Hand-over note after the visit to a university haptics laboratory.

They want one unit this year: a motor-driven fingertip contact module for a haptic display. It holds three flat pads where the surface of a virtual object lies. The user's bare thumb, index and middle finger close on them from outside and feel a solid thing.

What it must do:
- Index and middle contacts set anywhere from 40 to 130 mm apart.
- Thumb contact able to come up to the line through the finger contacts when these are parted, and to draw back 95 mm from it. At 70 mm back it must reach 75 mm to either side.
- Each contact turns through at least 90° about the upright and tips through at least 60°. Its flat face is at least 25 mm across.
- Each contact holds 10 N (1 kg) pushed anywhere on its face.
- Contacts travel at 40 mm/s or more.
- A hand caught between contacts is squeezed with no more than 140 N.

What it must fit:
- It bolts to a robot wrist with the ISO 9409-1-50-4-M6 face, which will later carry and tilt it. The first trials are on a bench.
- Mass up to 5.5 kg.
- Parked with the thumb straight ahead, and without its leads: 280 mm wide, 250 mm deep, 200 mm high.
- Their own driver box supplies 12 V and 22.5 W of motor power. We may set its current limits and its rules for moving the contacts.
- A dry, clean room.

Our side: this goes to our small precision machine shop, which works in single pieces. No mould or special cutter can be made for one unit, and one fitter assembles it with hand tools.

---

**What a fingertip asks of a pad**

Each pad needs a place in the horizontal plane and two angles. The working load is 10 N, at worst at the edge of the pad's 29 mm flat, 14.5 mm from its centre. That is 0.145 N m about the pad's own axes. On the thumb it acts at the end of whatever carries it. A stalled slide can push much harder, so the yaw posts are sized for that too.

**Sharing one small space**

The two fingers run on one rail and are driven in opposition by one screw, half right-hand and half left-hand. Separate drives would let them move independently. But each drive reaches 88 mm past the 130 mm between the screw's supports, so one at each end makes 306 mm, over the 280 mm allowed. A tenth 2.5 W motor would also exceed 22.5 W. The price is that the fingers always stand symmetrically.

The thumb could ride on crossed slides, but one guide block would then carry the whole second slide as a cantilever. Instead it slides along an arm that swings about a pivot 50 mm behind the finger line. Two V rollers also hold the arm to a curved track of 100 mm radius. The slide runs from radius 42 to 156 mm, and the swing is ±35°. That makes nine axes: opening, thumb swing, thumb slide, and a yaw and a pitch for each pad.

**Swinging the thumb**

Every axis uses the same 13 mm, 2.5 W coreless motor: 3 mN m and 11,000 rpm unloaded. With a 67:1 gearhead at 75 % it gives 0.15 N m, which is only 1 N at 156 mm. A 40:1 worm stage at 40 % efficiency would raise this to 2.4 N m, but at 24°/s the pad would miss 40 mm/s inside radius 96 mm, and fall to 18 mm/s at 42 mm. So the swing has a 26:1 gearhead before its worm, for 24 × 67 / 26 = 62°/s. Its torque is 2.4 × 26 / 67 = 0.93 N m, enough to lift the arm, whose weight asks about 0.6 N m with the module on its side. The load's 1.56 N m is held by the worm, whose lead angle is 4.8°, even without current if friction exceeds tan 4.8° = 0.08 (to be tested), but the motor cannot keep swinging the thumb against it. The worm also brings play: 0.06 mm at the 20 mm wheel radius is 0.5 mm at the pad.

The stainless worm lies along the base's rear edge, and its bronze wheel hangs under the arm. Two screw heads under the arm meet a pin in the base before the rollers leave the track.

**The two slides**

Both slides use a 4 mm ball screw of 1 mm lead and a 4.1:1 gearhead. Speed is 11,000 / 4.1 / 60 = 44.7 mm/s, rated at 44, and force is about 60 N with 90 % for each stage. The driver box limits the other motors to twice their rated torque. At that, a stalled slide would give about 120 N, and two could wedge a hand with more than 140 N, so the box limits each slide to 50 N. The yaw posts are still sized for 120 N, in case that limit is lost. The size-9 guide blocks bear an estimated 50 N at pad height, still to be tested, so the box also trips a slide or swing that is held back by 40 N.

Rail, supports and motor bracket all locate on pins in one bed. Each nut floats in a 10.3 mm hole and is tightened at the outer end of its stroke, so it takes no side load.

**Keeping the push off the gearhead**

A pad's axis is 33 mm above its yaw gearhead's face. If the 3 mm output shaft carried the yoke, 120 N would stress it to 120 × 33 / 2.65 = 1,500 MPa. So the yoke turns in a bronze bush on a hollow 42CrMo4 post, 5.5 mm across. At the post's root, 120 × 27.5 / 13.9 gives 237 MPa, or 363 MPa for a push at the pad's upper edge, 14.5 mm higher. Quenched and tempered, this steel yields at 750 MPa; the model doesn't name that condition yet, and must. The gearhead's shaft runs free through the post and turns the yoke by a cross pin. The pin also keeps the yoke from lifting, so the shaft takes any upward pull.

**Tipping the pad**

A geared motor in line with the pad would stick out 63 mm beyond the yoke and sweep through its neighbours. Here a bare motor hangs upright beside the yoke and turns the pad through a 20:1 worm. This gives 3 × 20 × 0.4 = 24 mN m continuously, if so flat a worm still reaches 40 %, which is to be tested. The pad's face is 2.3 mm from its axis, so a 10 N drag along it asks 23 mN m. Loads further out are held by the worm, whose lead angle is 3.2°, if friction exceeds tan 3.2° = 0.06 (to be tested), but the motor cannot keep turning the pad against them.

**Frame and making**

Base, posts and beam are stainless steel 304, nearly three times as stiff as aluminium at the same section. They come to about 3 kg (0.37 litres at 8 kg/litre), which the mass limit allows. The arm is aluminium 6061-T6, as are the carriages, yokes and pads. The wrist's rim centres in a 63 mm recess under the base, and its four M6 screws go in from above, with the arm swung first to one side and then to the other.

For one unit, everything is milled or turned from stock, and both kinds of worm wheel are hobbed to standard modules. That asks for plain blocks, open pockets, and bores that go straight through. Beam and arm share one L-section: a 20 mm square bar for the rail and a 5 mm floor for the screw supports.

Bought in are the motors with encoders, gearheads, ball screws, rails, track, rollers, couplings and 22 shielded ball bearings.

**Leads that follow the hand**

Each motor has a six-core ribbon to a loose header. The thumb yaw's ribbon rides on both slide and swing and passes under the arm, so two clamps divide it into one loop for each. The other eight hang free.

**Assembly and service**

Posts, track and pivot go on the base first. The arm is built on the bench, set down beside the track, swung onto it and screwed to the pivot. The stop pin, worm block and swing drive follow, then the thumb carriage, the beam and the finger slide. The three pad units are finished aside and set on their posts, and the leads are plugged in last. A slide drive comes out backwards after two bracket screws and one coupling screw are undone.

**Check against the brief**

- Finger spread: met. The yaw axes stand 30 to 144 mm apart; outward-facing pads add 4.6 mm.
- Thumb reach: met. It goes from 8 mm past the finger line to 106 mm in front of it, and 84 mm to each side at 70 mm. The innermost position needs the arm straight, the fingers parted, and the pad facing along the arm or to the left. Far to the right, the middle finger's pitch drive must first be moved or turned out of the thumb's way.
- Angles: met where the pad units stand clear of one another. The thumb has the least, 100° of yaw and 68° of pitch. The flat face is 29 mm across.
- 10 N anywhere: met in yaw and swing, not shown in pitch. Yaw needs 0.145 N m at the rim; with the module on its side, the pitch drive's weight brings this to about 0.16 N m. Holding that asks at most 0.16 / 67 = 2.4 mN m of the motor's 3, as friction helps. Turning against it asks 3.2 mN m, just over the continuous rating, so that works only briefly. The swing asks (1.56 + 0.6) N m / (26 × 40) = 2.1 mN m even without friction. Pitch would ask 0.145 / 20 = 7.3 mN m, so there the worm's friction must hold. That and the M2 set screws that pass the same 0.145 N m from pad to worm wheel are to be tested; if the worm slips, each pitch motor needs a brake, and if the screws slip, cross pins must replace them.
- 40 mm/s: shown only for unloaded motors, by the slides at 44 mm/s and by the swing at 62°/s, which is 62 × π / 180 × 42 = 45 mm/s at its innermost radius. Friction may use up the tenth to spare, so the speed of both under load is to be worked out and tested; if it falls short, the gearheads need a lower ratio.
- 140 N squeeze: not shown yet. With 120 N each, both slides pushing at once, at right angles, could reach 1.41 × 120 = 170 N. With the arm swung 35° aside they lie 55° apart and could wedge the hand with up to 120 / sin 27.5° = 260 N. The box therefore limits each slide's torque to what gives 50 N: 50 / sin 27.5° = 108 N even if the 40 N trip fails, at the cost of slower starts. The swing can add 1.86 / 0.042 = 44 N, and the motors' momentum a blow. Both must be worked into the sum, and the limits lowered if it passes 140 N. Limit and trip are both to be tested.
- Size: met, at 248 × 219 × 178 mm.
- Mass: met, at about 4.6 kg (frame 3.0, arm 0.3, motors 0.3, rails, track and ball screws 0.3, smaller parts 0.7); to be weighed.
- Supply: met by a cap in the box. At rated torque and full speed the nine motors would draw 9 × 0.3 × 12 = 32 W, so not all can run so at once. Whether the supply carries their short peaks is to be tested. At 0.6 A for each motor, and 0.25 A for each of the two slides, these could add up to (7 × 0.6 + 2 × 0.25) × 12 = 56 W, so the box caps the sum at 22.5 W.
- Wrist face and dry room: met. There are no seals.

Three weak spots remain. The pad units can collide, so the driver box must keep them apart. A finger unit can block the thumb's way out, so the thumb is parked outward before switching off. After a sudden stop it isn't, and a safe way to free it has still to be worked out. And eight leads hang free, so being carried and tilted by the robot is still missed, though the bench trials can do without it. Where each lead is clamped, and how long a loop its axes need in every position, has to be worked out before the module goes onto the robot. The model below has no clamps or harness for these eight.

design.py (build123d, millimetres) builds the pieces and their assembly, and ends with product, the parts list, where each made piece names the folder of its shop programs. Its other words: bodies: what moves as one, the first standing still; joins: how the copies of a body hold; joints: a tree, each at 0 in the pose drawn; stops: copies that meet at the end of a range; couples: gears, screws, belts and cables; cables: drawn only; order: each copy with the way it comes from, and how far; show: about six seconds of the product at work; yearly: how many are made in a year; spec: the ratings, loads, sizes and flows of such a product; drives: what moves each axis; tools: tool points with their payload; tolerances: datums, sizes and fits that matter, by piece. Part 1 of 3:

FILE: design.py
"""Contact module of an encountered-type haptic display: three fingertip pads on nine driven axes."""
import math
from collections import namedtuple

from build123d import *


# ---------------------------------------------------------------- axes: pose, mean and travel
FINGER_X = 29.5  # each finger's yaw axis from the middle
FINGER_Y = -22
FINGER_STROKE = 57
SWING, SWING_RANGE = 16, 35
THUMB_R = 116  # the thumb's yaw axis from the pivot
THUMB_STROKE = 114
UNITS = ("index", "middle", "thumb")
YAW = (-15, 23, -6)  # fingers: from facing outward along the rail; thumb: from facing outward along the arm
YAW_MEAN, YAW_RANGE = (-15, 15, -9), (62, 62, 50)
YAW_TRAVEL = [r + 1 for r in YAW_RANGE]  # to the stops
YAW_ZERO = (-90, -90, 90)  # the yoke's length on its carriage, at no yaw
PITCH = (20, 29, 10)  # the pad's face looks upward
PITCH_MEAN, PITCH_RANGE = (3, 6, -9), (40, 40, 34)
WORM_SIDE = (-1, 1, 1)  # side of the yoke on which the worm stands
FACE_SIDE = (-1, 1, -1)  # side of the yoke to which the pad looks

# ---------------------------------------------------------------- standard parts
THREAD_PITCH = {1.6: 0.35, 2: 0.4, 2.5: 0.45, 3: 0.5, 4: 0.7, 6: 1}
CLEARANCE = {1.6: 1.8, 2: 2.4, 2.5: 2.9, 3: 3.4, 4: 4.5, 6: 6.6}
CAP_HEAD = {1.6: (3, 1.5), 2.5: (4.5, 2), 3: (5.5, 2.5), 4: (7, 3)}  # ISO 4762: diameter, key
BUTTON_HEAD = {3: (5.7, 1.65, 2), 4: (7.6, 2.2, 2.5)}  # ISO 7380: diameter, height, key
PAN_HEAD_D, PAN_HEAD_H = 4, 1.6  # ISO 7045 M2
SUNK_HEAD = {1.6: (3, 0.9), 2.5: (5.6, 1.5)}  # countersunk, M2.5 to ISO 10642: diameter, key
FLAT_HEAD_D, FLAT_HEAD_H = 4.7, 1.5  # ISO 7046 M2.5
FLAT_SEAT_D, FLAT_SEAT_RIM = 5, 0.35  # its countersink, DIN 74 Af: the cone ends in a short cylinder
SET_KEY = {2: 0.9, 3: 1.5}  # ISO 4026
LEAD_IN = 0.3
SLIP, PRESS = 0.02, 0.01  # off a shaft that slides into its bore; off a seat that grips a bearing
DRILL_POINT = 140
Bearing = namedtuple("Bearing", "bore outer width flange rim", defaults=(0, 0))
PIVOT_BEARING = Bearing(10, 19, 5, 21, 1)  # F6800ZZ
SCREW_BEARING = Bearing(3, 7, 3, 8.1, 0.8)  # F683ZZ
END_BEARING = Bearing(3, 6, 2.5)  # MR63ZZ
PITCH_BEARING = WORM_BEARING = Bearing(3, 6, 2.5, 7.2, 0.6)  # MF63ZZ
SWING_WORM_BEARING = Bearing(4, 11, 4, 12.5, 1)  # F694ZZ
SHIM_D, SHIM_BORE, SHIM_T = 4, 3.05, 0.5  # bears on an inner ring only
SWING_SHIM, ROLLER_SHIM = (5.5, 4.05, SHIM_T), (8, 4, SHIM_T)  # picked to take out the worm's end play, and to level each roller with the track
DOWEL_D, DOWEL_L = 3, 8
PIN_D, PIN_L, SHORT_PIN_L = 2, 8, 6
DOWEL_SEAT, PIN_SEAT = DOWEL_D + SLIP, PIN_D + SLIP  # a pair is pressed into one piece, and the other slips onto it
CLIP_GROOVE, CLIP_D, CLIP_T = 2.3, 6, 0.6  # DIN 6799
RING_NUT_D, RING_NUT_T, RING_NUT_FACE, RING_NUT_SLOT, RING_NUT_PITCH = 18, 4, 13.5, (2, 3), 0.75  # DIN 981 KM0
MOTOR_D, MOTOR_L, ENCODER_L = 13, 31, 8
MOTOR_SHAFT, MOTOR_SHAFT_L, TANG, TANG_L = 1.5, 3.5, 1, 2.3  # the pitch motors are ordered with a short shaft and two flats
PILOT_D, PILOT_H, PILOT_RECESS = 6, 1.5, (4.8, 0.3)
GEAR_FRONT = 3.5  # the gearhead's bright front plate
SLIDE_GEAR_L, SWING_GEAR_L, TURN_GEAR_L = 16, 20, 24  # 4.1:1, 26:1 and 67:1: one, two and three stages
GEAR_SHAFT, GEAR_SHAFT_L, GEAR_FLAT, GEAR_FLAT_L = 3, 12, 1, 6.5
YAW_SHAFT_L = 15  # the yaw gearheads are ordered with a longer, cross-drilled shaft
GEAR_CIRCLE, GEAR_ANGLES = 10, (90, 210, 330)
RAIL_W, RAIL_H, RAIL_PITCH, RAIL_HOLES, RAIL_SINK = 9, 6.5, 20, 8, 3.5  # miniature guide, size 9
GUIDE_H, GUIDE_W, GUIDE_GAP, GUIDE_CAP = 10, 20, 2, 5
GUIDE_ACROSS, GUIDE_ALONG, GUIDE_TAP = 15, 10, 3
RAIL_L, FINGER_GUIDE_L, THUMB_GUIDE_L = 158, 21.5, 29
SCREW_D, SCREW_LEAD, JOURNAL_D, DRIVE_END_D = 4, 1, 3, 2
NUT_D, NUT_BODY, NUT_FLANGE_D, NUT_FLANGE_T, NUT_FLATS, NUT_CIRCLE, NUT_HOLE = 10, 9, 20, 3, 14, 15, 2.9  # flanged nut, size 0401
COUPLING_D, COUPLING_L, COUPLING_SCREWS = 11, 11.5, 6.5
OLDHAM_D, OLDHAM_L, OLDHAM_HUB = 10, 10.2, 3.2
PRESSURE_ANGLE = 20
WormGear = namedtuple("WormGear", "module teeth helix backlash wheel_d wheel_w worm_d tip_d root_d root_w bevel lead centres")


def worm_gear(module, teeth, helix, backlash, wheel_w, worm_d, bevel):
    """A single-start, right-hand worm and its wheel."""
    wheel_d = module * teeth / math.cos(math.radians(helix))
    return WormGear(module, teeth, helix, backlash, wheel_d, wheel_w, worm_d, worm_d + 2 * module, worm_d - 2.4 * module, 0.7 * module, bevel,
                    math.pi * wheel_d / teeth, (wheel_d + worm_d) / 2)


PITCH_GEAR = worm_gear(module=0.5, teeth=20, helix=3.2, backlash=0.06, wheel_w=5, worm_d=9, bevel=0.8)
SWING_GEAR = worm_gear(module=1, teeth=40, helix=4.8, backlash=0.06, wheel_w=7, worm_d=12, bevel=1.5)  # it locks itself, and holds the arm without current

# ---------------------------------------------------------------- frame
FRAME_LEFT, FRAME_RIGHT = -119, 91
BASE_T, BASE_DEPTH = 10, 50
TONGUE_W, TONGUE_L = 126, 78
TONGUE_FILLET = 3.5
# The base bolts onto a wrist to ISO 9409-1-50-4-M6, whose rim centres in a recess. The four screws go in from above, with the arm swung aside
FLANGE_AT, FLANGE_CIRCLE, FLANGE_ANGLES, FLANGE_PIN_ANGLE = (20, -35), 50, (75, 165, 255, 345), 120
FLANGE_D, FLANGE_RECESS, FLANGE_SINK = 63, 2, 4
POST_W, POST_D, POST_H, POST_SCREWS = 24, 20, 55, 12
POST_X = (FRAME_LEFT + POST_W / 2, FRAME_RIGHT - POST_W / 2)
BED_W, BED_FLOOR, BAR = 62, 5, 20  # beam and arm share one L-section
RAIL_Y = BAR / 2 - BED_W / 2
SCREW_Y, SCREW_H = 14, 10
BEAM_Z = BASE_T + POST_H + BED_W / 2
POST_SCREW_SINK = 6
TRACK_R, TRACK_W, TRACK_H, TRACK_ARC, TRACK_STEP, TRACK_SINK = 100, 12, 11, 36, 23, 4
TRACK_GROOVE_Z, TRACK_GROOVE = 7, 1.5
DATUM_PIN_L, DATUM_PIN_H = 6, 1.5  # each rail, and the track, is pushed against two pins and then screwed down
TRACK_PIN_ANGLES = (-120, -60)
ROLLER_R, ROLLER_W, ROLLER_PIN, ROLLER_POST = 6.5, 4, 4, 8
ROLLER_THROW, ROLLER_FLATS, ROLLER_SEAT = 0.4, 7, 2.5  # each axle is eccentric, and is turned in its seat until the roller touches the track
ROLLER_AT = [TRACK_R + s * (TRACK_W / 2 - TRACK_GROOVE + ROLLER_R) for s in (-1, 1)]

# ---------------------------------------------------------------- swing
PIVOT_Y = 28  # centre of the curved track, behind the beam
ARM_Z = 28
ARM_END = 166
ARM_TAIL = -21
HOUSING_D, HOUSING_H, HOUSING_FLANGE_D, HOUSING_FLANGE_T, HOUSING_CIRCLE = 25, 12, 42, 4, 34
SPIGOT_D, SPIGOT_H = 24, 2
HOUSING_SEAT = PIVOT_BEARING.outer - PRESS
SHAFT_FLANGE_D, SHAFT_FLANGE_T, SHAFT_CIRCLE = 24, 4, 17
HUB_D, HUB_H = 10, 4.5
SHOULDER_D = 12.5
SHOULDER_Z = BASE_T + HOUSING_H + PIVOT_BEARING.rim - ARM_Z
RING_NUT_Z = BASE_T - SPIGOT_H - PIVOT_BEARING.rim - ARM_Z
SHAFT_END_Z = RING_NUT_Z - RING_NUT_T - 1
RELIEF_D, RELIEF_W = 8.8, 2
STOP_R, STOP_PIN_D, STOP_PIN_L = 27, 6, 26  # two screw heads under the arm meet a pin in the base, before the rollers leave the track
STOP_ANGLE = SWING_RANGE + 2 * math.degrees(math.asin((CAP_HEAD[3][0] + STOP_PIN_D) / 4 / STOP_R))
UNDER_ARM = ARM_Z - 0.5  # top of all that the arm sweeps over
# The swing wheel hangs under the arm, round the pivot housing. Its worm and gearmotor lie along the base's rear edge
SWING_MESH_Z = 20
SWING_WHEEL_BORE, SWING_WHEEL_HUB_D, SWING_WHEEL_CIRCLE = 26, 37, 32
SWING_WHEEL_HUB_L = ARM_Z - SWING_MESH_Z - SWING_GEAR.wheel_w / 2
SWING_MESH_Y = PIVOT_Y + SWING_GEAR.centres - BASE_DEPTH  # from the base's rear edge
FOOT_Z, FOOT_T, UPRIGHT_FRONT = (0.5, BASE_T + 0.5), 11.5, -3.5  # worm block and swing bracket share one section
BLOCK_W, BLOCK_GAP, BLOCK_CHEEK, BLOCK_SCREWS, BLOCK_DOWELS = 48, 24, 4, 39, 18
SWING_WORM_MESH = BLOCK_GAP / 2 - SWING_WORM_BEARING.rim
SWING_WORM_L = 2 * SWING_WORM_MESH - SHIM_T
SWING_LAND_D, SWING_LAND_L, SWING_HUB_D, SWING_HUB_L, SWING_SCREW_Z = 5.5, 0.5, 9, 5.5, 3
OLDHAM_X = BLOCK_GAP / 2 + BLOCK_CHEEK + 0.5
WORM_SHAFT_D, WORM_SHAFT_FLAT, WORM_SHAFT_FLAT_L = SWING_WORM_BEARING.bore, 1.5, 4
WORM_SHAFT_TAIL, WORM_SHAFT_END = -BLOCK_GAP / 2 - BLOCK_CHEEK, OLDHAM_X + OLDHAM_HUB
SWING_FACE_X = OLDHAM_X + OLDHAM_L - OLDHAM_HUB + GEAR_SHAFT_L
SWING_FOOT_X, SWING_SCREW_X, SWING_PLATE_T = (25, 47), (30, 42), 3

# ---------------------------------------------------------------- screw slides
SUPPORT_W, SUPPORT_L, SUPPORT_H, SUPPORT_BODY, SUPPORT_FOOT, SUPPORT_SCREWS, SUPPORT_BEVEL = 34, 15, 19, 18, 7, 26, 1
RECESS_D, BEARING_FACE = 11, 6.3  # room for the ball nut's body at the end of its stroke
SEAT_L = 2 * (SCREW_BEARING.width - SCREW_BEARING.rim) + SHIM_T  # the shim between the inner rings is picked to take out the end play
SEAT_FROM = BEARING_FACE + SCREW_BEARING.rim
LOCK_NUT_AT = SEAT_FROM + SEAT_L + SCREW_BEARING.rim
END_L, END_H, END_SCREWS, END_SINK = 9, 17, 20, 5
BRACKET_W, BRACKET_T, BRACKET_H, BRACKET_FOOT_L, BRACKET_FOOT_T = 14, 4, 17, 18, 3
BRACKET_SCREWS = (-7, -14)
# Two pins each, pressed into the bed, set the supports and the motor's bracket in line with the rail
SUPPORT_PINS, END_PINS = ((-2.5, 13), (-12.5, -13)), ((END_L / 2, 14.5), (END_L / 2, -14.5))
GROOVE_Y, GROOVE_W, GROOVE_DEPTH = -4.5, PIN_D + 0.05, 1.5  # the bracket rides on its pins by a groove, so that the drive slides out of its coupling
BRACKET_PINS = (-2.5, -15.5)
TAIL_EAR, TAIL_SCREW_Y = 14, 10.5  # the thumb's drive is held from above, by two screws beside its motor
COUPLING_AT = -SUPPORT_L - 0.5
JOURNAL_END = COUPLING_AT + 0.2
MOTOR_AT = COUPLING_AT - COUPLING_L - 2 - BRACKET_T
DRIVE_END_AT = COUPLING_AT - 5
PLATE_T, LUG_T, LUG_W, LUG_DROP = 3.5, 3, 20, 7
NUT_SEAT = NUT_D + 0.3  # each ball nut floats in its lug, and is screwed tight once it has centred itself at the outer end of its stroke
CARRIAGE_W = 20
GUIDE_INSET = 4.25  # a finger's guide block lies nearer the middle than its yaw axis
FINGER_IN = FINGER_X - GUIDE_INSET - FINGER_GUIDE_L / 2
FINGER_OUT = FINGER_STROKE - FINGER_IN
FINGER_NUT_X = FINGER_X - CARRIAGE_W / 2
FINGER_SPAN = 2 * (FINGER_NUT_X + LUG_T + FINGER_OUT)
THUMB_RAIL_AT, THUMB_GUIDE_AT = 86.5, -5
THUMB_PLATE = (-15, 7, -32.5, 25)  # from, to along the arm; from, to across it
PLATE_RIB, PLATE_RIB_H = (THUMB_PLATE[0], 2, RAIL_Y + GUIDE_W / 2 + 0.4, SCREW_Y - LUG_W / 2 - 0.4), 4  # under the plate, from guide block to lug, against twist
LUG_FRONT, LUG_FOOT, LUG_FOOT_T = 1, (-9, 4.5), 5
LUG_SCREW = (-5, 19.5)
THUMB_OUT = ARM_END - END_L - THUMB_R - LUG_FRONT
THUMB_IN = THUMB_STROKE - THUMB_OUT
THUMB_SPAN = THUMB_STROKE + LUG_T + NUT_FLANGE_T + PAN_HEAD_H
THUMB_START = ARM_END - END_L - THUMB_SPAN
THUMB_PLATE_Z = ARM_Z + BAR + GUIDE_H

# ---------------------------------------------------------------- pad units
YAW_FACE_Z, YAW_FLANGE_T = 129, 4
FINGER_Z = BEAM_Z + RAIL_Y
CARRIAGE_BACK, CARRIAGE_FRONT, CARRIAGE_DROP = -GUIDE_H - FINGER_Y, -7, 11
CARRIAGE_TOP = YAW_FACE_Z + YAW_FLANGE_T - FINGER_Z
CARRIAGE_NUT = (POST_D - BED_FLOOR - SCREW_H - FINGER_Y, SCREW_Y - RAIL_Y)
COLUMN_W, COLUMN_T, COLUMN_Y = 14, 5, 9.5
COLUMN_H = YAW_FACE_Z + YAW_FLANGE_T - THUMB_PLATE_Z - PLATE_T
COLUMN_SCREWS, COLUMN_DOWEL_D, COLUMN_DOWEL_L, COLUMN_DOWEL_DROP = 8, 2, 12, 3.5
COLUMN_SCREW_SINK = FLAT_SEAT_RIM + (FLAT_SEAT_D - 2.5) / 2 - FLAT_HEAD_H  # the lug seats over both heads
YOKE_GAP = 2
YOKE_Z = YAW_FACE_Z + YAW_FLANGE_T + YOKE_GAP
YOKE_W, YOKE_D, YOKE_H, YOKE_FLOOR, CHEEK, PITCH_H = 43, 10, 32, 9, 5, 27
# The yoke turns on a hollow steel post that stands on the carriage and takes the finger's force. The gearhead's shaft runs free through the post,
# and turns the yoke by a cross pin that floats in it
YAW_POST_D, YAW_POST_BORE, YAW_POST_PLAY, YAW_POST_BASE_D, YAW_POST_BASE_T, YAW_POST_SPIGOT = 5.5, 3.3, 0.03, 14, 1.5, 2
BUSH_D, BUSH_L, BUSH_FLANGE_D, BUSH_FLANGE_T = 8, 6.2, 9.5, YOKE_GAP - YAW_POST_BASE_T
DRIVE_PIN_D, DRIVE_PIN_Z = 1.5, 7.3
GREASE_D, GREASE_Z = 2.5, 3.5
YAW_STOP_R, YAW_LUG_R, YAW_LUG_FILLET, YAW_PIN_DROP = 9, 10, 2, 1.7  # two pins under the yoke meet a lug on the post's base
YAW_PIN_ROOM = 0.5  # each pin is pressed in to a gauge, so that it clears the carriage whatever its length
YAW_SCREW_SINK = 0.1
YAW_TURN = [zero + mean + half for zero, mean, half in zip(YAW_ZERO, YAW_MEAN, (0, 180, 180))]  # post and gearhead are turned to the middle of the range
CHEEK_SCREWS_Z = (2.5, 10.5)
KEY_W, KEY_H, KEYWAY_DEPTH, KEYWAY_L, KEYWAY_R = 4, 0.9, 1, 17, 1.5  # a tongue on the motor holder, in a groove of the cheek, sets the mesh of the worm
KEY_PLAY, KEY_BAND = 0.03, 0.012  # its room, and the plus or minus on each flank of tongue and groove
HOME_R, HOME_PIN_L = 5.5, 10  # the wheel's long set screw meets a pin in the cheek, below the hub
PITCH_HOME = 90 - math.degrees(math.asin(PIN_D / HOME_R))
PAD_D, PAD_T, PAD_FACE, PAD_EDGE = 30, 7, 2.3, 0.5
PAD_SHAFT_D, PAD_SHAFT_FLAT, PAD_FLAT_L = 3, 1, 4
PITCH_CLAMP = YOKE_W / 2 + PITCH_BEARING.rim + SHIM_T  # outer faces of the shims
PAD_SHAFT_TAIL = -PITCH_CLAMP - 2
WHEEL_HUB_D, WHEEL_HUB_L, WHEEL_SCREW_Z = 8, 6.5, 3
WHEEL_AT = PITCH_CLAMP + WHEEL_HUB_L + PITCH_GEAR.wheel_w / 2
PAD_SHAFT_END = PITCH_CLAMP + WHEEL_HUB_L + PITCH_GEAR.wheel_w
HOLDER_Z = 13  # underside of the holder's top plate, above the yoke's underside
HOLDER_W, HOLDER_WEB, HOLDER_TOP, HOLDER_DROP, HOLDER_FORK_T, HOLDER_REACH, FORK_W = 24, 2.5, 2, 46, 2.5, 8.5, 13.6
HOLDER_BACK = YOKE_W / 2 - WHEEL_AT
BOSS_D, BOSS_TOP = 8, 7
SCALLOP_R, SCALLOP_Y, SCALLOP_Z = 4.5, 11, BEAM_Z + SCREW_Y - YOKE_Z - HOLDER_Z  # lets the thumb's holder come up to the finger screw
STRAP_Z, STRAP_H, STRAP_GAP, STRAP_OUT, STRAP_SCREWS = -22.5, 5, 0.3, 9.5, 18
# The worm's spindle runs in two bearings in the holder's boss. The motor drives it by a tang in a slot, and takes neither thrust nor side load
WORM_Z = -WORM_BEARING.rim
PITCH_FACE_Z = WORM_Z - PILOT_H
SPINDLE_L, WORM_LAND_D, WORM_LAND_L = BOSS_TOP + 2 * WORM_BEARING.rim, 4, 0.3
SLOT_W, SLOT_DEPTH = TANG + 0.2, TANG_L  # wide enough for a motor that lies a little off the worm's axis
WORM_L, WORM_CENTRE_D = 21.5, 3
WORM_MESH_Z = PITCH_H - HOLDER_Z - WORM_Z

# ---------------------------------------------------------------- leads
PLUG_W, PLUG_L, PLUG_H = 17.4, 11, 6  # ten-pole ribbon socket, two rows at 2.54
HEADER_W, HEADER_L, HEADER_H, HEADER_MOUTH, LATCH_W, LATCH_L = 30, 15, 9, 6, 5, 8
CORE_D, CORE_PITCH, CORES = 1.2, 1.27, 6
# Two clamps hold the thumb yaw's lead, one under its encoder and one under the arm. Each squeezes the ribbon until its feet seat
CLAMP_L, CLAMP_W, CLAMP_T, CLAMP_SCREWS = 17, 4, 3, 12
CLAMP_GROOVE_W, CLAMP_GROOVE_DEPTH = 7.8, CORE_D - 0.2
CARRIAGE_CLAMP_AT, ARM_CLAMP_AT = (-2, -5), (142, 3)  # along and across the arm
CLAMP_SINK_D, CLAMP_GRIP = 3.5, PLATE_T  # the screws are sunk, so that one length serves both clamps
CLAMP_SPIGOT_D, CLAMP_SPIGOT_H, CLAMP_SEAT = 3.2, 0.8, 1  # a spigot on each foot drops into a seat round its screw
ROOT_BEND = YAW_FACE_Z - TURN_GEAR_L - MOTOR_L - ENCODER_L - THUMB_PLATE_Z - PLATE_T - CLAMP_GROOVE_DEPTH / 2  # from the encoder's end into the groove

# ---------------------------------------------------------------- holes
UP, DOWN, PLUS_X, MINUS_X, PLUS_Y, MINUS_Y = (0, 0, 1), (0, 0, -1), (1, 0, 0), (-1, 0, 0), (0, 1, 0), (0, -1, 0)
Holes = namedtuple("Holes", "kind d depth way at through", defaults=(False,))  # kind: drill, tap, ream, bore (flat) or sink
LOW = (Align.CENTER, Align.CENTER, Align.MIN)
HIGH = (Align.CENTER, Align.CENTER, Align.MAX)


def polar(circle, angles, z=0, centre=(0, 0)):
    return [(centre[0] + circle / 2 * math.cos(math.radians(a)), centre[1] + circle / 2 * math.sin(math.radians(a)), z) for a in angles]


def pilot(holes):
    """Diameter and full depth of the drill that goes before a tap or a reamer."""
    if holes.kind == "tap":
        return holes.d - THREAD_PITCH[holes.d], holes.depth + 1.6 * THREAD_PITCH[holes.d]
    if holes.kind == "ream":
        return round(holes.d - 0.2, 1), holes.depth + 0.6
    return holes.d, holes.depth


def hole_shape(holes):
    """One hole, from its mouth along +z."""
    r, (d, deep) = holes.d / 2, pilot(holes)
    mouth = [(r + LEAD_IN, 0), (r, LEAD_IN)] if holes.kind == "ream" else [(r, 0)]
    if holes.kind == "sink":
        floor = [(0, r)]
    elif holes.through or holes.kind == "bore":
        floor = [(r, holes.depth), (0, holes.depth)]
    else:
        step = [(r, holes.depth), (d / 2, holes.depth)] if d < holes.d else []
        floor = [*step, (d / 2, deep), (0, deep + d / 2 / math.tan(math.radians(DRILL_POINT / 2)))]
    with BuildPart() as hole:
        with BuildSketch(Plane.XZ):
            Polygon((0, 0), *mouth, *floor, align=None)
        revolve(axis=Axis.Z)
    return hole.part


def drill(table):
    for holes in table:
        shape = hole_shape(holes)
        with Locations(*[Plane(at, z_dir=holes.way).location for at in holes.at]):
            add(shape, mode=Mode.SUBTRACT)


def block(x0, x1, y0, y1, z0, z1, mode=Mode.ADD):
    with Locations((x0, y0, z0)):
        Box(x1 - x0, y1 - y0, z1 - z0, align=Align.MIN, mode=mode)


def barrel(d, z0, z1, mode=Mode.ADD):
    with Locations((0, 0, z0)):
        Cylinder(d / 2, z1 - z0, align=LOW, mode=mode)


GEAR_SCREWS = polar(GEAR_CIRCLE, GEAR_ANGLES)
HOUSING_ANGLES = (45, 135, 225, 315)
SHAFT_ANGLES = (30, 150, 270)
TRACK_ANGLES = [k * TRACK_STEP - 90 for k in (-1, 0, 1)]
RAIL_SCREWS = [(k - (RAIL_HOLES - 1) / 2) * RAIL_PITCH for k in range(RAIL_HOLES)]
POST_SCREW_X = [x + s * POST_SCREWS / 2 for x in POST_X for s in (-1, 1)]
THUMB_GUIDE_SCREWS = [(a * GUIDE_ALONG / 2, b * GUIDE_ACROSS / 2) for a in (-1, 1) for b in (-1, 1)]
FINGER_GUIDE_SCREWS = [(0, b * GUIDE_ACROSS / 2) for b in (-1, 1)]
COLUMN_SCREW_AT = [(s * COLUMN_SCREWS / 2, COLUMN_Y, 0) for s in (-1, 1)]


def yaw_flange_holes(top, turn):
    """One bore centres the gearhead from below and the yaw post from above; three screws draw both together."""
    return [Holes("ream", PILOT_D, YAW_FLANGE_T, DOWN, [(0, 0, top)], True),
            Holes("drill", CLEARANCE[1.6], YAW_FLANGE_T, DOWN, polar(GEAR_CIRCLE, [a + turn for a in GEAR_ANGLES], top), True)]


def clamp_screws(centre, z=0):
    return polar(CLAMP_SCREWS, (180, 0), z, centre)


RAIL_PINS = [(x, (RAIL_W + DOWEL_D) / 2) for x in (RAIL_SCREWS[1], RAIL_SCREWS[-2])]
GROOVE_PINS = [(MOTOR_AT + x, GROOVE_Y) for x in BRACKET_PINS]


def slide_pins(span):
    """From the fixed support's face, across from the screw."""
    return [*SUPPORT_PINS, *[(span + x, y) for x, y in END_PINS]]


def slide_holes(start, span, rail_at):
    """What one screw slide asks of its bed: the rail, both supports, and all their pins."""
    return [Holes("tap", 3, 6, DOWN, [(rail_at + x, RAIL_Y, BAR) for x in RAIL_SCREWS]),
            Holes("ream", DOWEL_D, DATUM_PIN_L - DATUM_PIN_H, DOWN, [(rail_at + x, RAIL_Y + y, BAR) for x, y in RAIL_PINS]),
            Holes("ream", PIN_D, BED_FLOOR, DOWN, [(start + x, SCREW_Y + y, BED_FLOOR) for x, y in slide_pins(span) + GROOVE_PINS], True),
            Holes("tap", 4, BED_FLOOR, DOWN, [(start - SUPPORT_L / 2, SCREW_Y + s * SUPPORT_SCREWS / 2, BED_FLOOR) for s in (-1, 1)], True),
            Holes("tap", 3, BED_FLOOR, DOWN, [(start + span + END_L / 2, SCREW_Y + s * END_SCREWS / 2, BED_FLOOR) for s in (-1, 1)], True)]


# ---------------------------------------------------------------- frame
BASE_OUTLINE = [(FRAME_LEFT, 0), (-TONGUE_W / 2, 0), (-TONGUE_W / 2, -TONGUE_L), (TONGUE_W / 2, -TONGUE_L), (TONGUE_W / 2, 0),
                (FRAME_RIGHT, 0), (FRAME_RIGHT, BASE_DEPTH), (FRAME_LEFT, BASE_DEPTH)]
TRACK_PINS = polar(2 * TRACK_R - TRACK_W - DOWEL_D, TRACK_PIN_ANGLES, BASE_T, (0, PIVOT_Y))
FLANGE_SCREWS = polar(FLANGE_CIRCLE, FLANGE_ANGLES, BASE_T, FLANGE_AT)
BLOCK_SCREW_X, BLOCK_DOWEL_X = (-BLOCK_SCREWS / 2, BLOCK_SCREWS / 2), (-BLOCK_DOWELS / 2, BLOCK_DOWELS / 2)
BASE_HOLES = [
    Holes("ream", SPIGOT_D, BASE_T, DOWN, [(0, PIVOT_Y, BASE_T)], True),
    Holes("tap", 3, BASE_T, DOWN, polar(HOUSING_CIRCLE, HOUSING_ANGLES, BASE_T, (0, PIVOT_Y)) + polar(2 * TRACK_R, TRACK_ANGLES, BASE_T, (0, PIVOT_Y)), True),
    Holes("ream", DOWEL_D, DATUM_PIN_L - DATUM_PIN_H, DOWN, TRACK_PINS),
    Holes("ream", STOP_PIN_D, BASE_T, UP, [(0, PIVOT_Y - STOP_R, 0)], True),
    Holes("ream", DOWEL_D, DOWEL_L / 2, DOWN, [(x, POST_D / 2, BASE_T) for x in POST_X]),
    Holes("drill", CLEARANCE[4], BASE_T, UP, [(x, POST_D / 2, 0) for x in POST_SCREW_X], True),
    Holes("bore", 8, 4.5, UP, [(x, POST_D / 2, 0) for x in POST_SCREW_X]),
    Holes("drill", CLEARANCE[6], BASE_T, DOWN, FLANGE_SCREWS, True),
    Holes("bore", 11, FLANGE_SINK, DOWN, FLANGE_SCREWS),
    Holes("ream", 6, 5, UP, polar(FLANGE_CIRCLE, [FLANGE_PIN_ANGLE], FLANGE_RECESS, FLANGE_AT)),
    Holes("tap", 4, 9.5, MINUS_Y, [(x, BASE_DEPTH, BASE_T / 2) for x in BLOCK_SCREW_X + SWING_SCREW_X]),
    Holes("ream", DOWEL_D, DOWEL_L / 2, MINUS_Y, [(x, BASE_DEPTH, BASE_T / 2) for x in BLOCK_DOWEL_X])]


def make_base_plate():
    with BuildPart() as base:
        with BuildSketch() as plan:
            Polygon(*BASE_OUTLINE, align=None)
            fillet([v for v in plan.vertices() if abs(v.Y) < 0.1 and abs(abs(v.X) - TONGUE_W / 2) < 0.1], TONGUE_FILLET)
        extrude(amount=BASE_T)
        with Locations(FLANGE_AT):
            barrel(FLANGE_D, 0, FLANGE_RECESS, Mode.SUBTRACT)
        drill(BASE_HOLES)
    return base.part


POST_HOLES = [
    Holes("tap", 3, 8, DOWN, [(s * POST_SCREWS / 2, 0, POST_H) for s in (-1, 1)]),
    Holes("ream", DOWEL_D, DOWEL_L / 2 + 0.5, DOWN, [(0, 0, POST_H)]),
    Holes("tap", 4, 8.5, UP, [(s * POST_SCREWS / 2, 0, 0) for s in (-1, 1)]),
    Holes("ream", DOWEL_D, DOWEL_L / 2 + 0.5, UP, [(0, 0, 0)])]


def make_post():
    with BuildPart() as post:
        Box(POST_W, POST_D, POST_H, align=LOW)
        drill(POST_HOLES)
    return post.part


def bed(x0, x1, table):
    """The L-section of beam and arm: a bar for the rail, and a floor for the screw's supports."""
    with BuildPart() as part:
        block(x0, x1, -BED_W / 2, BED_W / 2, 0, BED_FLOOR)
        block(x0, x1, -BED_W / 2, BAR - BED_W / 2, 0, BAR)
        drill(table)
    return part.part


BEAM_BRACKET_AT = [(MOTOR_AT - FINGER_SPAN / 2 + x, SCREW_Y, 0) for x in BRACKET_SCREWS]
BEAM_HOLES = slide_holes(-FINGER_SPAN / 2, FINGER_SPAN, 0) + [
    Holes("drill", CLEARANCE[2.5], BED_FLOOR, UP, BEAM_BRACKET_AT, True),
    Holes("sink", SUNK_HEAD[2.5][0], 0, UP, BEAM_BRACKET_AT),
    Holes("drill", CLEARANCE[3], BAR, PLUS_Y, [(x, -BED_W / 2, POST_D / 2) for x in POST_SCREW_X], True),
    Holes("ream", DOWEL_D, DOWEL_L / 2, PLUS_Y, [(x, -BED_W / 2, POST_D / 2) for x in POST_X]),
    Holes("bore", 6.5, POST_SCREW_SINK, MINUS_Y, [(x, BAR - BED_W / 2, POST_D / 2) for x in POST_SCREW_X])]


def make_beam():
    return bed(FRAME_LEFT, FRAME_RIGHT, BEAM_HOLES)


ARM_BRACKET_AT = [(THUMB_START + MOTOR_AT + x, SCREW_Y + TAIL_SCREW_Y, BED_FLOOR) for x in BRACKET_SCREWS]
ARM_STOP_AT = polar(2 * STOP_R, (STOP_ANGLE, -STOP_ANGLE))
SWING_WHEEL_SCREWS, SWING_WHEEL_DOWELS = polar(SWING_WHEEL_CIRCLE, (0, 180)), polar(SWING_WHEEL_CIRCLE, (90, 270))
ROLLER_SEATS = [(r, ROLLER_THROW, 0) for r in ROLLER_AT]
ARM_HOLES = slide_holes(THUMB_START, THUMB_SPAN, THUMB_RAIL_AT) + [
    Holes("tap", 2.5, BED_FLOOR, DOWN, ARM_BRACKET_AT, True),
    Holes("tap", 3, BED_FLOOR, UP, ARM_STOP_AT[:1], True),
    Holes("tap", 3, BED_FLOOR + 1, UP, ARM_STOP_AT[1:]),
    Holes("ream", HUB_D, BED_FLOOR, UP, [(0, 0, 0)], True),
    Holes("drill", CLEARANCE[2.5], BED_FLOOR, UP, polar(SHAFT_CIRCLE, SHAFT_ANGLES), True),
    Holes("ream", DOWEL_SEAT, BED_FLOOR, UP, SWING_WHEEL_DOWELS[:1], True),
    Holes("ream", DOWEL_SEAT, DOWEL_L / 2 + 0.5, UP, SWING_WHEEL_DOWELS[1:]),
    Holes("drill", CLEARANCE[3], BED_FLOOR, UP, SWING_WHEEL_SCREWS + ROLLER_SEATS, True),
    Holes("bore", ROLLER_POST + 0.1, ROLLER_SEAT, UP, ROLLER_SEATS),
    Holes("bore", CLAMP_SINK_D, BED_FLOOR - CLAMP_GRIP, DOWN, clamp_screws(ARM_CLAMP_AT, BED_FLOOR)),
    Holes("bore", CLAMP_SINK_D, CLAMP_SEAT, UP, clamp_screws(ARM_CLAMP_AT)),
    Holes("drill", CLEARANCE[1.6], CLAMP_GRIP, UP, clamp_screws(ARM_CLAMP_AT), True)]


def make_arm():
    return bed(ARM_TAIL, ARM_END, ARM_HOLES)


# ---------------------------------------------------------------- swing
HOUSING_HOLES = [Holes("drill", CLEARANCE[3], HOUSING_FLANGE_T, DOWN, polar(HOUSING_CIRCLE, HOUSING_ANGLES, HOUSING_FLANGE_T), True)]


def make_pivot_housing():
    with BuildPart() as housing:
        barrel(HOUSING_FLANGE_D, 0, HOUSING_FLANGE_T)
        barrel(HOUSING_D, 0, HOUSING_H)
        barrel(SPIGOT_D - 2 * SLIP, -SPIGOT_H, 0)
        barrel(HOUSING_SEAT, -SPIGOT_H, HOUSING_H, Mode.SUBTRACT)
        rims = housing.edges().filter_by(GeomType.CIRCLE).group_by(Axis.Z)
        chamfer(rims[0] + rims[-1], LEAD_IN)
        drill(HOUSING_HOLES)
    return housing.part


SWING_SHAFT_HOLES = [Holes("tap", 2.5, SHAFT_FLANGE_T, DOWN, polar(SHAFT_CIRCLE, SHAFT_ANGLES), True)]


def make_swing_shaft():
    with BuildPart() as shaft:
        barrel(HUB_D - SLIP, 0, HUB_H)
        barrel(SHAFT_FLANGE_D, -SHAFT_FLANGE_T, 0)
        barrel(SHOULDER_D, SHOULDER_Z, -SHAFT_FLANGE_T)
        barrel(PIVOT_BEARING.bore, RING_NUT_Z + RELIEF_W, SHOULDER_Z)
        barrel(RELIEF_D, RING_NUT_Z, RING_NUT_Z + RELIEF_W)
        barrel(PIVOT_BEARING.bore, SHAFT_END_Z, RING_NUT_Z)  # M10 x 0.75
        rims = shaft.edges().filter_by(GeomType.CIRCLE).sort_by(Axis.Z)
        chamfer([rims[0], rims[-1]], 2 * LEAD_IN)
        drill(SWING_SHAFT_HOLES)
    return shaft.part


def make_spacer(d, bore, length):
    with BuildPart() as spacer:
        barrel(d, 0, length)
        barrel(bore, 0, length, Mode.SUBTRACT)
    return spacer.part


PIVOT_SPACER = (SHOULDER_D, PIVOT_BEARING.bore + 0.1, SHOULDER_Z - RING_NUT_Z - 2 * PIVOT_BEARING.width)  # faced to the measured gap between the inner rings, so that the nut clamps them without loading the balls


def make_pivot_spacer():
    return make_spacer(*PIVOT_SPACER)


def wheel_section(g):
    """Involute teeth, one centred on +x."""
    pitch = g.wheel_d / 2
    base, root, tip = pitch * math.cos(math.radians(PRESSURE_ANGLE)), pitch - 1.25 * g.module, pitch + g.module
    foot = base if base > root + 0.1 else root

    def involute(r):
        a = math.acos(min(base / r, 1))
        return math.tan(a) - a

    def point(r, tooth, side):
        half = math.pi / 2 / g.teeth - g.backlash / g.wheel_d + involute(pitch) - involute(r)
        a = 2 * math.pi * tooth / g.teeth + side * half
        return r * math.cos(a), r * math.sin(a)

    with BuildSketch() as section:
        with BuildLine():
            for k in range(g.teeth):
                for side in (-1, 1):
                    if foot > root:
                        Line(point(root, k, side), point(foot, k, side))
                    ThreePointArc(*[point(r, k, side) for r in (foot, pitch, tip)])
                Line(point(tip, k, -1), point(tip, k, 1))
                Line(point(root, k, 1), point(root, k + 1, -1))
        make_face()
    return section.face()


def wheel_rim(g, z):
    """Helical teeth from z upward, without a throat"""
    twist = math.degrees(g.wheel_w * math.tan(math.radians(g.helix)) / (g.wheel_d / 2))
    teeth = wheel_section(g)
    with BuildPart() as rim:
        loft([Pos(0, 0, z + k * g.wheel_w) * Rot(0, 0, (k - 0.5) * twist) * teeth for k in (0, 1)], ruled=True)
    return rim.part


def worm_thread(g, z0, z1, mesh):
    """The threaded length of a worm, from z0 to z1; its groove crosses +x at the height mesh."""
    r0, r1 = g.root_d / 2, g.tip_d / 2 + 0.1
    w0, w1 = g.root_w / 2, g.root_w / 2 + (r1 - r0) * math.tan(math.radians(PRESSURE_ANGLE))
    with BuildPart() as groove:
        with BuildLine() as turn:
            Helix(g.lead, g.lead, g.worm_d / 2)
        with BuildSketch(Plane.XZ):
            Polygon((r0, -w0), (r1, -w1), (r1, w1), (r0, w0), align=None)
        sweep(path=turn.line, is_frenet=True)
    with BuildPart() as worm:
        barrel(g.tip_d, z0, z1)
        chamfer(worm.edges().filter_by(GeomType.CIRCLE), g.bevel)
        for k in range(math.floor((z0 - w1 - mesh) / g.lead), math.ceil((z1 + w1 - mesh) / g.lead)):
            with Locations((0, 0, mesh + k * g.lead)):
                add(groove.part, mode=Mode.SUBTRACT)
    return worm.part


SWING_WHEEL_L = SWING_WHEEL_HUB_L + SWING_GEAR.wheel_w
SWING_WHEEL_HOLES = [Holes("tap", 3, 8, DOWN, SWING_WHEEL_SCREWS), Holes("ream", DOWEL_D, DOWEL_L / 2, DOWN, SWING_WHEEL_DOWELS)]


def make_swing_wheel():
    rim = wheel_rim(SWING_GEAR, -SWING_WHEEL_L)
    with BuildPart() as wheel:
        barrel(SWING_WHEEL_HUB_D, -SWING_WHEEL_HUB_L, 0)
        add(rim)
        barrel(SWING_WHEEL_BORE, -SWING_WHEEL_L, 0, Mode.SUBTRACT)
        drill(SWING_WHEEL_HOLES)
    return wheel.part


SWING_WORM_BORE = Holes("ream", WORM_SHAFT_D, SWING_WORM_L, UP, [(0, 0, 0)], True)
SWING_WORM_HOLES = [Holes("tap", 3, SWING_HUB_D / 2 - 1, PLUS_Y, [(0, -SWING_HUB_D / 2, SWING_SCREW_Z)])]


def make_swing_worm():
    """It fills the room between the inner rings of its bearings, and thrusts on them."""
    thread = worm_thread(SWING_GEAR, SWING_HUB_L, SWING_WORM_L, SWING_WORM_MESH)
    with BuildPart() as worm:
        add(thread)
        barrel(SWING_HUB_D, SWING_LAND_L, SWING_HUB_L)
        barrel(SWING_LAND_D, 0, SWING_LAND_L)
        drill([SWING_WORM_BORE, *SWING_WORM_HOLES])
    return worm.part


WORM_SHAFT_FLATS = (SWING_SCREW_Z - SWING_WORM_MESH, WORM_SHAFT_END - OLDHAM_HUB / 2)  # under the set screws of worm and coupling


def make_worm_shaft():
    with BuildPart() as shaft:
        barrel(WORM_SHAFT_D - SLIP, WORM_SHAFT_TAIL, WORM_SHAFT_END)
        chamfer(shaft.edges().filter_by(GeomType.CIRCLE), LEAD_IN)
        for z in WORM_SHAFT_FLATS:
            block(-WORM_SHAFT_D, WORM_SHAFT_D, -WORM_SHAFT_D, -WORM_SHAFT_FLAT, z - WORM_SHAFT_FLAT_L / 2, z + WORM_SHAFT_FLAT_L / 2, Mode.SUBTRACT)
    return shaft.part


def edge_mount(foot, uprights, table):
    """A foot against the base's rear edge, with uprights that reach forward over the base."""
    with BuildPart() as mount:
        block(*foot, 0, FOOT_T, *FOOT_Z)
        for upright in uprights:
            block(*upright, UPRIGHT_FRONT, FOOT_T, FOOT_Z[1], UNDER_ARM)
        drill(table)
    return mount.part


def foot_screws(xs):
    return Holes("drill", CLEARANCE[4], FOOT_T, PLUS_Y, [(x, 0, BASE_T / 2) for x in xs], True)


BLOCK_FOOT_X = (-BLOCK_W / 2, BLOCK_W / 2)
BLOCK_CHEEKS = [(-BLOCK_GAP / 2 - BLOCK_CHEEK, -BLOCK_GAP / 2), (BLOCK_GAP / 2, BLOCK_GAP / 2 + BLOCK_CHEEK)]
BLOCK_HOLES = [
    foot_screws(BLOCK_SCREW_X),
    Holes("ream", DOWEL_SEAT, DOWEL_L / 2 + 0.5, PLUS_Y, [(x, 0, BASE_T / 2) for x in BLOCK_DOWEL_X]),
    Holes("ream", SWING_WORM_BEARING.outer - PRESS, BLOCK_GAP + 2 * BLOCK_CHEEK, MINUS_X, [(BLOCK_CHEEKS[1][1], SWING_MESH_Y, SWING_MESH_Z)], True)]
BLOCK_LEAD_INS = [Holes("sink", SWING_WORM_BEARING.outer + 2 * LEAD_IN, 0, (s, 0, 0), [(s * BLOCK_GAP / 2, SWING_MESH_Y, SWING_MESH_Z)]) for s in (-1, 1)]


def make_worm_block():
    return edge_mount(BLOCK_FOOT_X, BLOCK_CHEEKS, BLOCK_HOLES + BLOCK_LEAD_INS)


SWING_UPRIGHT = [(SWING_FACE_X - SWING_PLATE_T, SWING_FACE_X)]
SWING_BRACKET_HOLES = [
    foot_screws(SWING_SCREW_X),
    Holes("ream", PILOT_D, SWING_PLATE_T, MINUS_X, [(SWING_FACE_X, SWING_MESH_Y, SWING_MESH_Z)], True),
    Holes("drill", CLEARANCE[1.6], SWING_PLATE_T, MINUS_X, [(SWING_FACE_X, SWING_MESH_Y + y, SWING_MESH_Z + z) for y, z, _ in GEAR_SCREWS], True)]


def make_swing_bracket():
    return edge_mount(SWING_FOOT_X, SWING_UPRIGHT, SWING_BRACKET_HOLES)


# ---------------------------------------------------------------- screw slides
SUPPORT_HOLES = [
    Holes("drill", CLEARANCE[4], SUPPORT_FOOT, DOWN, [(-SUPPORT_L / 2, s * SUPPORT_SCREWS / 2, SUPPORT_FOOT) for s in (-1, 1)], True),
    Holes("bore", RECESS_D, SEAT_FROM, MINUS_X, [(0, 0, SCREW_H)]),
    Holes("ream", SCREW_BEARING.outer - PRESS, SUPPORT_L - SEAT_FROM, MINUS_X, [(-SEAT_FROM, 0, SCREW_H)], True),
    Holes("bore", RECESS_D, SUPPORT_L - SEAT_FROM - SEAT_L, PLUS_X, [(-SUPPORT_L, 0, SCREW_H)]),
    Holes("ream", PIN_SEAT, PIN_L - BED_FLOOR + 0.5, UP, [(*p, 0) for p in SUPPORT_PINS])]


def make_fixed_support():
    with BuildPart() as support:
        block(-SUPPORT_L, 0, -SUPPORT_W / 2, SUPPORT_W / 2, 0, SUPPORT_FOOT)
        block(-SUPPORT_L, 0, -SUPPORT_BODY / 2, SUPPORT_BODY / 2, 0, SUPPORT_H)
        chamfer(support.edges().filter_by(Axis.X).group_by(Axis.Z)[-1], SUPPORT_BEVEL)
        drill(SUPPORT_HOLES)
    return support.part


END_SCREW_AT = [(END_L / 2, s * END_SCREWS / 2, END_H) for s in (-1, 1)]
END_HOLES = [
    Holes("drill", CLEARANCE[3], END_H, DOWN, END_SCREW_AT, True),
    Holes("bore", 6, END_SINK, DOWN, END_SCREW_AT),
    Holes("ream", PIN_SEAT, PIN_L - BED_FLOOR + 0.5, UP, [(*p, 0) for p in END_PINS]),
    Holes("bore", RECESS_D, BEARING_FACE, PLUS_X, [(0, 0, SCREW_H)]),
    Holes("ream", END_BEARING.outer, END_L - BEARING_FACE, PLUS_X, [(BEARING_FACE, 0, SCREW_H)], True)]  # the outer ring floats


def make_end_support():
    with BuildPart() as support:
        block(0, END_L, -SUPPORT_W / 2, SUPPORT_W / 2, 0, END_H)
        drill(END_HOLES)
    return support.part

BRACKET_SEATS = [
    Holes("ream", PILOT_D, BRACKET_T, MINUS_X, [(BRACKET_T, 0, SCREW_H)], True),
    Holes("drill", CLEARANCE[1.6], BRACKET_T, MINUS_X, [(BRACKET_T, y, SCREW_H + z) for y, z, _ in GEAR_SCREWS], True)]
BRACKET_HOLES = [*BRACKET_SEATS, Holes("tap", 2.5, BRACKET_FOOT_T, DOWN, [(x, 0, BRACKET_FOOT_T) for x in BRACKET_SCREWS], True)]
TAIL_BRACKET_HOLES = [*BRACKET_SEATS, Holes("drill", CLEARANCE[2.5], BRACKET_FOOT_T, DOWN, [(x, TAIL_SCREW_Y, BRACKET_FOOT_T) for x in BRACKET_SCREWS], True)]


def slide_bracket(foot_edge, table):
    with BuildPart() as bracket:
        block(-BRACKET_FOOT_L, BRACKET_T, -BRACKET_W / 2, foot_edge, 0, BRACKET_FOOT_T)
        block(0, BRACKET_T, -BRACKET_W / 2, BRACKET_W / 2, 0, BRACKET_H)
        block(-BRACKET_FOOT_L, BRACKET_T, GROOVE_Y - GROOVE_W / 2, GROOVE_Y + GROOVE_W / 2, 0, GROOVE_DEPTH, Mode.SUBTRACT)
        drill(table)
    return bracket.part


def make_motor_bracket():
    return slide_bracket(BRACKET_W / 2, BRACKET_HOLES)


def make_tail_bracket():
    return slide_bracket(TAIL_EAR, TAIL_BRACKET_HOLES)


def carriage_holes(inner):
    """inner: the side, along x, that faces the other finger."""
    y, z = CARRIAGE_NUT
    face, way = inner * CARRIAGE_W / 2, (-inner, 0, 0)
    return yaw_flange_holes(CARRIAGE_TOP, YAW_TURN[0 if inner > 0 else 1]) + [
        Holes("drill", CLEARANCE[3], PLATE_T, PLUS_Y, [(inner * GUIDE_INSET, CARRIAGE_BACK - PLATE_T, b) for _, b in FINGER_GUIDE_SCREWS], True),
        Holes("drill", NUT_SEAT, LUG_T, way, [(face, y, z)], True),
        Holes("tap", 2, LUG_T, way, [(face, y, z + s * NUT_CIRCLE / 2) for s in (-1, 1)], True)]


def make_index_carriage():
    half, (y, z) = CARRIAGE_W / 2, CARRIAGE_NUT
    with BuildPart() as carriage:
        block(-half, half, CARRIAGE_BACK - PLATE_T, CARRIAGE_BACK, -CARRIAGE_DROP, CARRIAGE_TOP)
        block(-half, half, CARRIAGE_FRONT, CARRIAGE_BACK, CARRIAGE_TOP - YAW_FLANGE_T, CARRIAGE_TOP)  # flange for the yaw drive
        block(half - LUG_T, half, CARRIAGE_BACK, y + LUG_DROP, z - LUG_W / 2, z + LUG_W / 2)  # lug for the ball nut
        drill(carriage_holes(1))
    return carriage.part


def make_middle_carriage():
    with BuildPart() as carriage:
        add(mirror(make_index_carriage(), Plane.YZ, mode=Mode.PRIVATE))
    return carriage.part


THUMB_PLATE_SCREWS = [(THUMB_GUIDE_AT + a, RAIL_Y + b) for a, b in THUMB_GUIDE_SCREWS]
THUMB_PLATE_HOLES = [
    Holes("drill", CLEARANCE[3], PLATE_T, UP, [(*p, 0) for p in (*THUMB_PLATE_SCREWS, LUG_SCREW)], True),
    Holes("drill", CLEARANCE[2.5], PLATE_T, UP, COLUMN_SCREW_AT, True),
    Holes("bore", FLAT_SEAT_D, FLAT_SEAT_RIM, UP, COLUMN_SCREW_AT),
    Holes("ream", COLUMN_DOWEL_D, PLATE_T, UP, [(0, COLUMN_Y, 0)], True),
    Holes("bore", CLAMP_SINK_D, PLATE_RIB_H, UP, clamp_screws(CARRIAGE_CLAMP_AT, -PLATE_RIB_H)[:1]),
    Holes("bore", CLAMP_SINK_D, CLAMP_SEAT, DOWN, clamp_screws(CARRIAGE_CLAMP_AT, PLATE_T)),
    Holes("drill", CLEARANCE[1.6], PLATE_T, UP, clamp_screws(CARRIAGE_CLAMP_AT), True)]
COLUMN_SCREW_CONES = Holes("sink", FLAT_SEAT_D, 0, UP, [(x, y, FLAT_SEAT_RIM) for x, y, _ in COLUMN_SCREW_AT])


def make_thumb_plate():
    with BuildPart() as plate:
        block(*THUMB_PLATE, 0, PLATE_T)
        block(*PLATE_RIB, -PLATE_RIB_H, 0)
        drill([*THUMB_PLATE_HOLES, COLUMN_SCREW_CONES])
    return plate.part


LUG_AXIS_Z = BED_FLOOR + SCREW_H - BAR - GUIDE_H
LUG_HOLES = [
    Holes("tap", 3, LUG_FOOT_T, DOWN, [(*LUG_SCREW, 0)], True),
    Holes("ream", COLUMN_DOWEL_D, COLUMN_DOWEL_DROP + 0.5, DOWN, [(0, COLUMN_Y, 0)]),
    Holes("drill", NUT_SEAT, LUG_T, PLUS_X, [(LUG_FRONT - LUG_T, SCREW_Y, LUG_AXIS_Z)], True),
    Holes("tap", 2, LUG_T, PLUS_X, [(LUG_FRONT - LUG_T, SCREW_Y + s * NUT_CIRCLE / 2, LUG_AXIS_Z) for s in (-1, 1)], True)]


def make_nut_lug():
    y0, y1 = SCREW_Y - LUG_W / 2, SCREW_Y + LUG_W / 2
    with BuildPart() as lug:
        block(*LUG_FOOT, y0, y1, -LUG_FOOT_T, 0)
        block(LUG_FRONT - LUG_T, LUG_FRONT, y0, y1, LUG_AXIS_Z - LUG_DROP, 0)
        drill(LUG_HOLES)
    return lug.part


COLUMN_HOLES = yaw_flange_holes(COLUMN_H, YAW_TURN[2]) + [
    Holes("tap", 2.5, 7.5, UP, COLUMN_SCREW_AT),
    Holes("ream", COLUMN_DOWEL_D, COLUMN_DOWEL_L - COLUMN_DOWEL_DROP - PLATE_T, UP, [(0, COLUMN_Y, 0)])]


def make_thumb_column():
    half = COLUMN_W / 2
    with BuildPart() as column:
        block(-half, half, COLUMN_Y - COLUMN_T / 2, COLUMN_Y + COLUMN_T / 2, 0, COLUMN_H)
        block(-half, half, -half, COLUMN_Y, COLUMN_H - YAW_FLANGE_T, COLUMN_H)  # flange for the yaw drive
        drill(COLUMN_HOLES)
    return column.part


CLAMP_FEET = clamp_screws((0, 0))
CLAMP_HOLES = [Holes("tap", 1.6, CLAMP_SPIGOT_H + CLAMP_T, UP, clamp_screws((0, 0), -CLAMP_SPIGOT_H), True)]
CLAMP_GROOVE = (-CLAMP_GROOVE_W / 2, CLAMP_GROOVE_W / 2, -CLAMP_W / 2, CLAMP_W / 2, 0, CLAMP_GROOVE_DEPTH)


def make_lead_clamp():
    """Its feet stand on z = 0, and the ribbon runs between them."""
    with BuildPart() as clamp:
        Box(CLAMP_L, CLAMP_W, CLAMP_T, align=LOW)
        block(*CLAMP_GROOVE, Mode.SUBTRACT)
        with Locations(*CLAMP_FEET):
            Cylinder(CLAMP_SPIGOT_D / 2, CLAMP_SPIGOT_H, align=HIGH)
        drill(CLAMP_HOLES)
    return clamp.part


# ---------------------------------------------------------------- pad units
YAW_POST_H = YOKE_GAP + BUSH_L
YAW_POST_SCREWS = polar(GEAR_CIRCLE, GEAR_ANGLES, YAW_POST_BASE_T)
YAW_POST_HOLES = [Holes("drill", CLEARANCE[1.6], YAW_POST_BASE_T, DOWN, YAW_POST_SCREWS, True), Holes("sink", SUNK_HEAD[1.6][0] + 2 * YAW_SCREW_SINK, 0, DOWN, YAW_POST_SCREWS)]


def yaw_lug_width(travel):
    return 2 * YAW_STOP_R * math.cos(math.radians(travel)) - PIN_D


def yaw_post(travel):
    """Its lug points to -y, and lets the yoke turn by travel to each side."""
    width = yaw_lug_width(travel)
    with BuildPart() as post:
        with BuildSketch() as base:
            Rectangle(width, YAW_LUG_R + 1, align=(Align.CENTER, Align.MAX))
            Circle(YAW_LUG_R, mode=Mode.INTERSECT)
            Circle(YAW_POST_BASE_D / 2)
            fillet([v for v in base.vertices() if abs(abs(v.X) - width / 2) < 0.01 and v.Y > -YAW_POST_BASE_D / 2], YAW_LUG_FILLET)
        extrude(amount=YAW_POST_BASE_T)
        barrel(YAW_POST_D - YAW_POST_PLAY, 0, YAW_POST_H)
        barrel(PILOT_D - SLIP, -YAW_POST_SPIGOT, 0)
        rims = post.edges().filter_by(GeomType.CIRCLE).sort_by(Axis.Z)
        chamfer([rims[0], rims[-1]], LEAD_IN)
        barrel(YAW_POST_BORE, -YAW_POST_SPIGOT, YAW_POST_H, Mode.SUBTRACT)
        drill(YAW_POST_HOLES)
    return post.part


def make_finger_yaw_post():
    return yaw_post(YAW_TRAVEL[0])


def make_thumb_yaw_post():
    return yaw_post(YAW_TRAVEL[2])


BUSH_HOLES = [Holes("drill", GREASE_D - 1, BUSH_D, MINUS_Y, [(0, BUSH_D / 2, GREASE_Z)], True)]


def make_yaw_bush():
    """Bonded into the yoke, whose wall is too thin for a press fit; its flange rests on the post's base."""
    with BuildPart() as bush:
        barrel(BUSH_D - SLIP, 0, BUSH_L)
        chamfer(bush.edges().sort_by(Axis.Z)[-1], LEAD_IN)
        barrel(BUSH_FLANGE_D, -BUSH_FLANGE_T, 0)
        drill([Holes("ream", YAW_POST_D, BUSH_FLANGE_T + BUSH_L, UP, [(0, 0, -BUSH_FLANGE_T)], True), *BUSH_HOLES])
    return bush.part


YAW_STOP_PINS = [(s * YAW_STOP_R, 0, 0) for s in (-1, 1)]
KEYWAY_FLOOR = YOKE_W / 2 - KEYWAY_DEPTH
YOKE_HOLES = [
    Holes("drill", GREASE_D, YOKE_D, PLUS_Y, [(0, -YOKE_D / 2, GREASE_Z)], True),
    Holes("drill", DRIVE_PIN_D + 0.05, YOKE_D, PLUS_Y, [(0, -YOKE_D / 2, DRIVE_PIN_Z)], True),
    Holes("ream", BUSH_D, YOKE_FLOOR, UP, [(0, 0, 0)], True),
    Holes("ream", PIN_D, SHORT_PIN_L - YAW_PIN_DROP + YAW_PIN_ROOM, UP, YAW_STOP_PINS),
    Holes("ream", PITCH_BEARING.outer - PRESS, YOKE_W, MINUS_X, [(YOKE_W / 2, 0, PITCH_H)], True),
    Holes("ream", PIN_D, CHEEK, MINUS_X, [(YOKE_W / 2, 0, PITCH_H - HOME_R)], True),
    Holes("tap", 2, CHEEK + 0.5, MINUS_X, [(KEYWAY_FLOOR, 0, z) for z in CHEEK_SCREWS_Z])]


def make_yoke():
    with BuildPart() as yoke:
        Box(YOKE_W, YOKE_D, YOKE_H, align=LOW)
        with Locations((0, 0, YOKE_FLOOR)):
            Box(YOKE_W - 2 * CHEEK, YOKE_D, YOKE_H, align=LOW, mode=Mode.SUBTRACT)
        with BuildSketch(Plane.YZ.offset(KEYWAY_FLOOR)):
            RectangleRounded(KEY_W, 2 * KEYWAY_L, KEYWAY_R)
        extrude(amount=KEYWAY_DEPTH, mode=Mode.SUBTRACT)
        drill(YOKE_HOLES)
    return yoke.part


PAD_HOLES = [
    Holes("ream", PAD_SHAFT_D, PAD_D, MINUS_X, [(PAD_D / 2, 0, 0)], True),
    Holes("tap", 2, PAD_T - PAD_FACE, UP, [(0, 0, PAD_FACE - PAD_T)])]
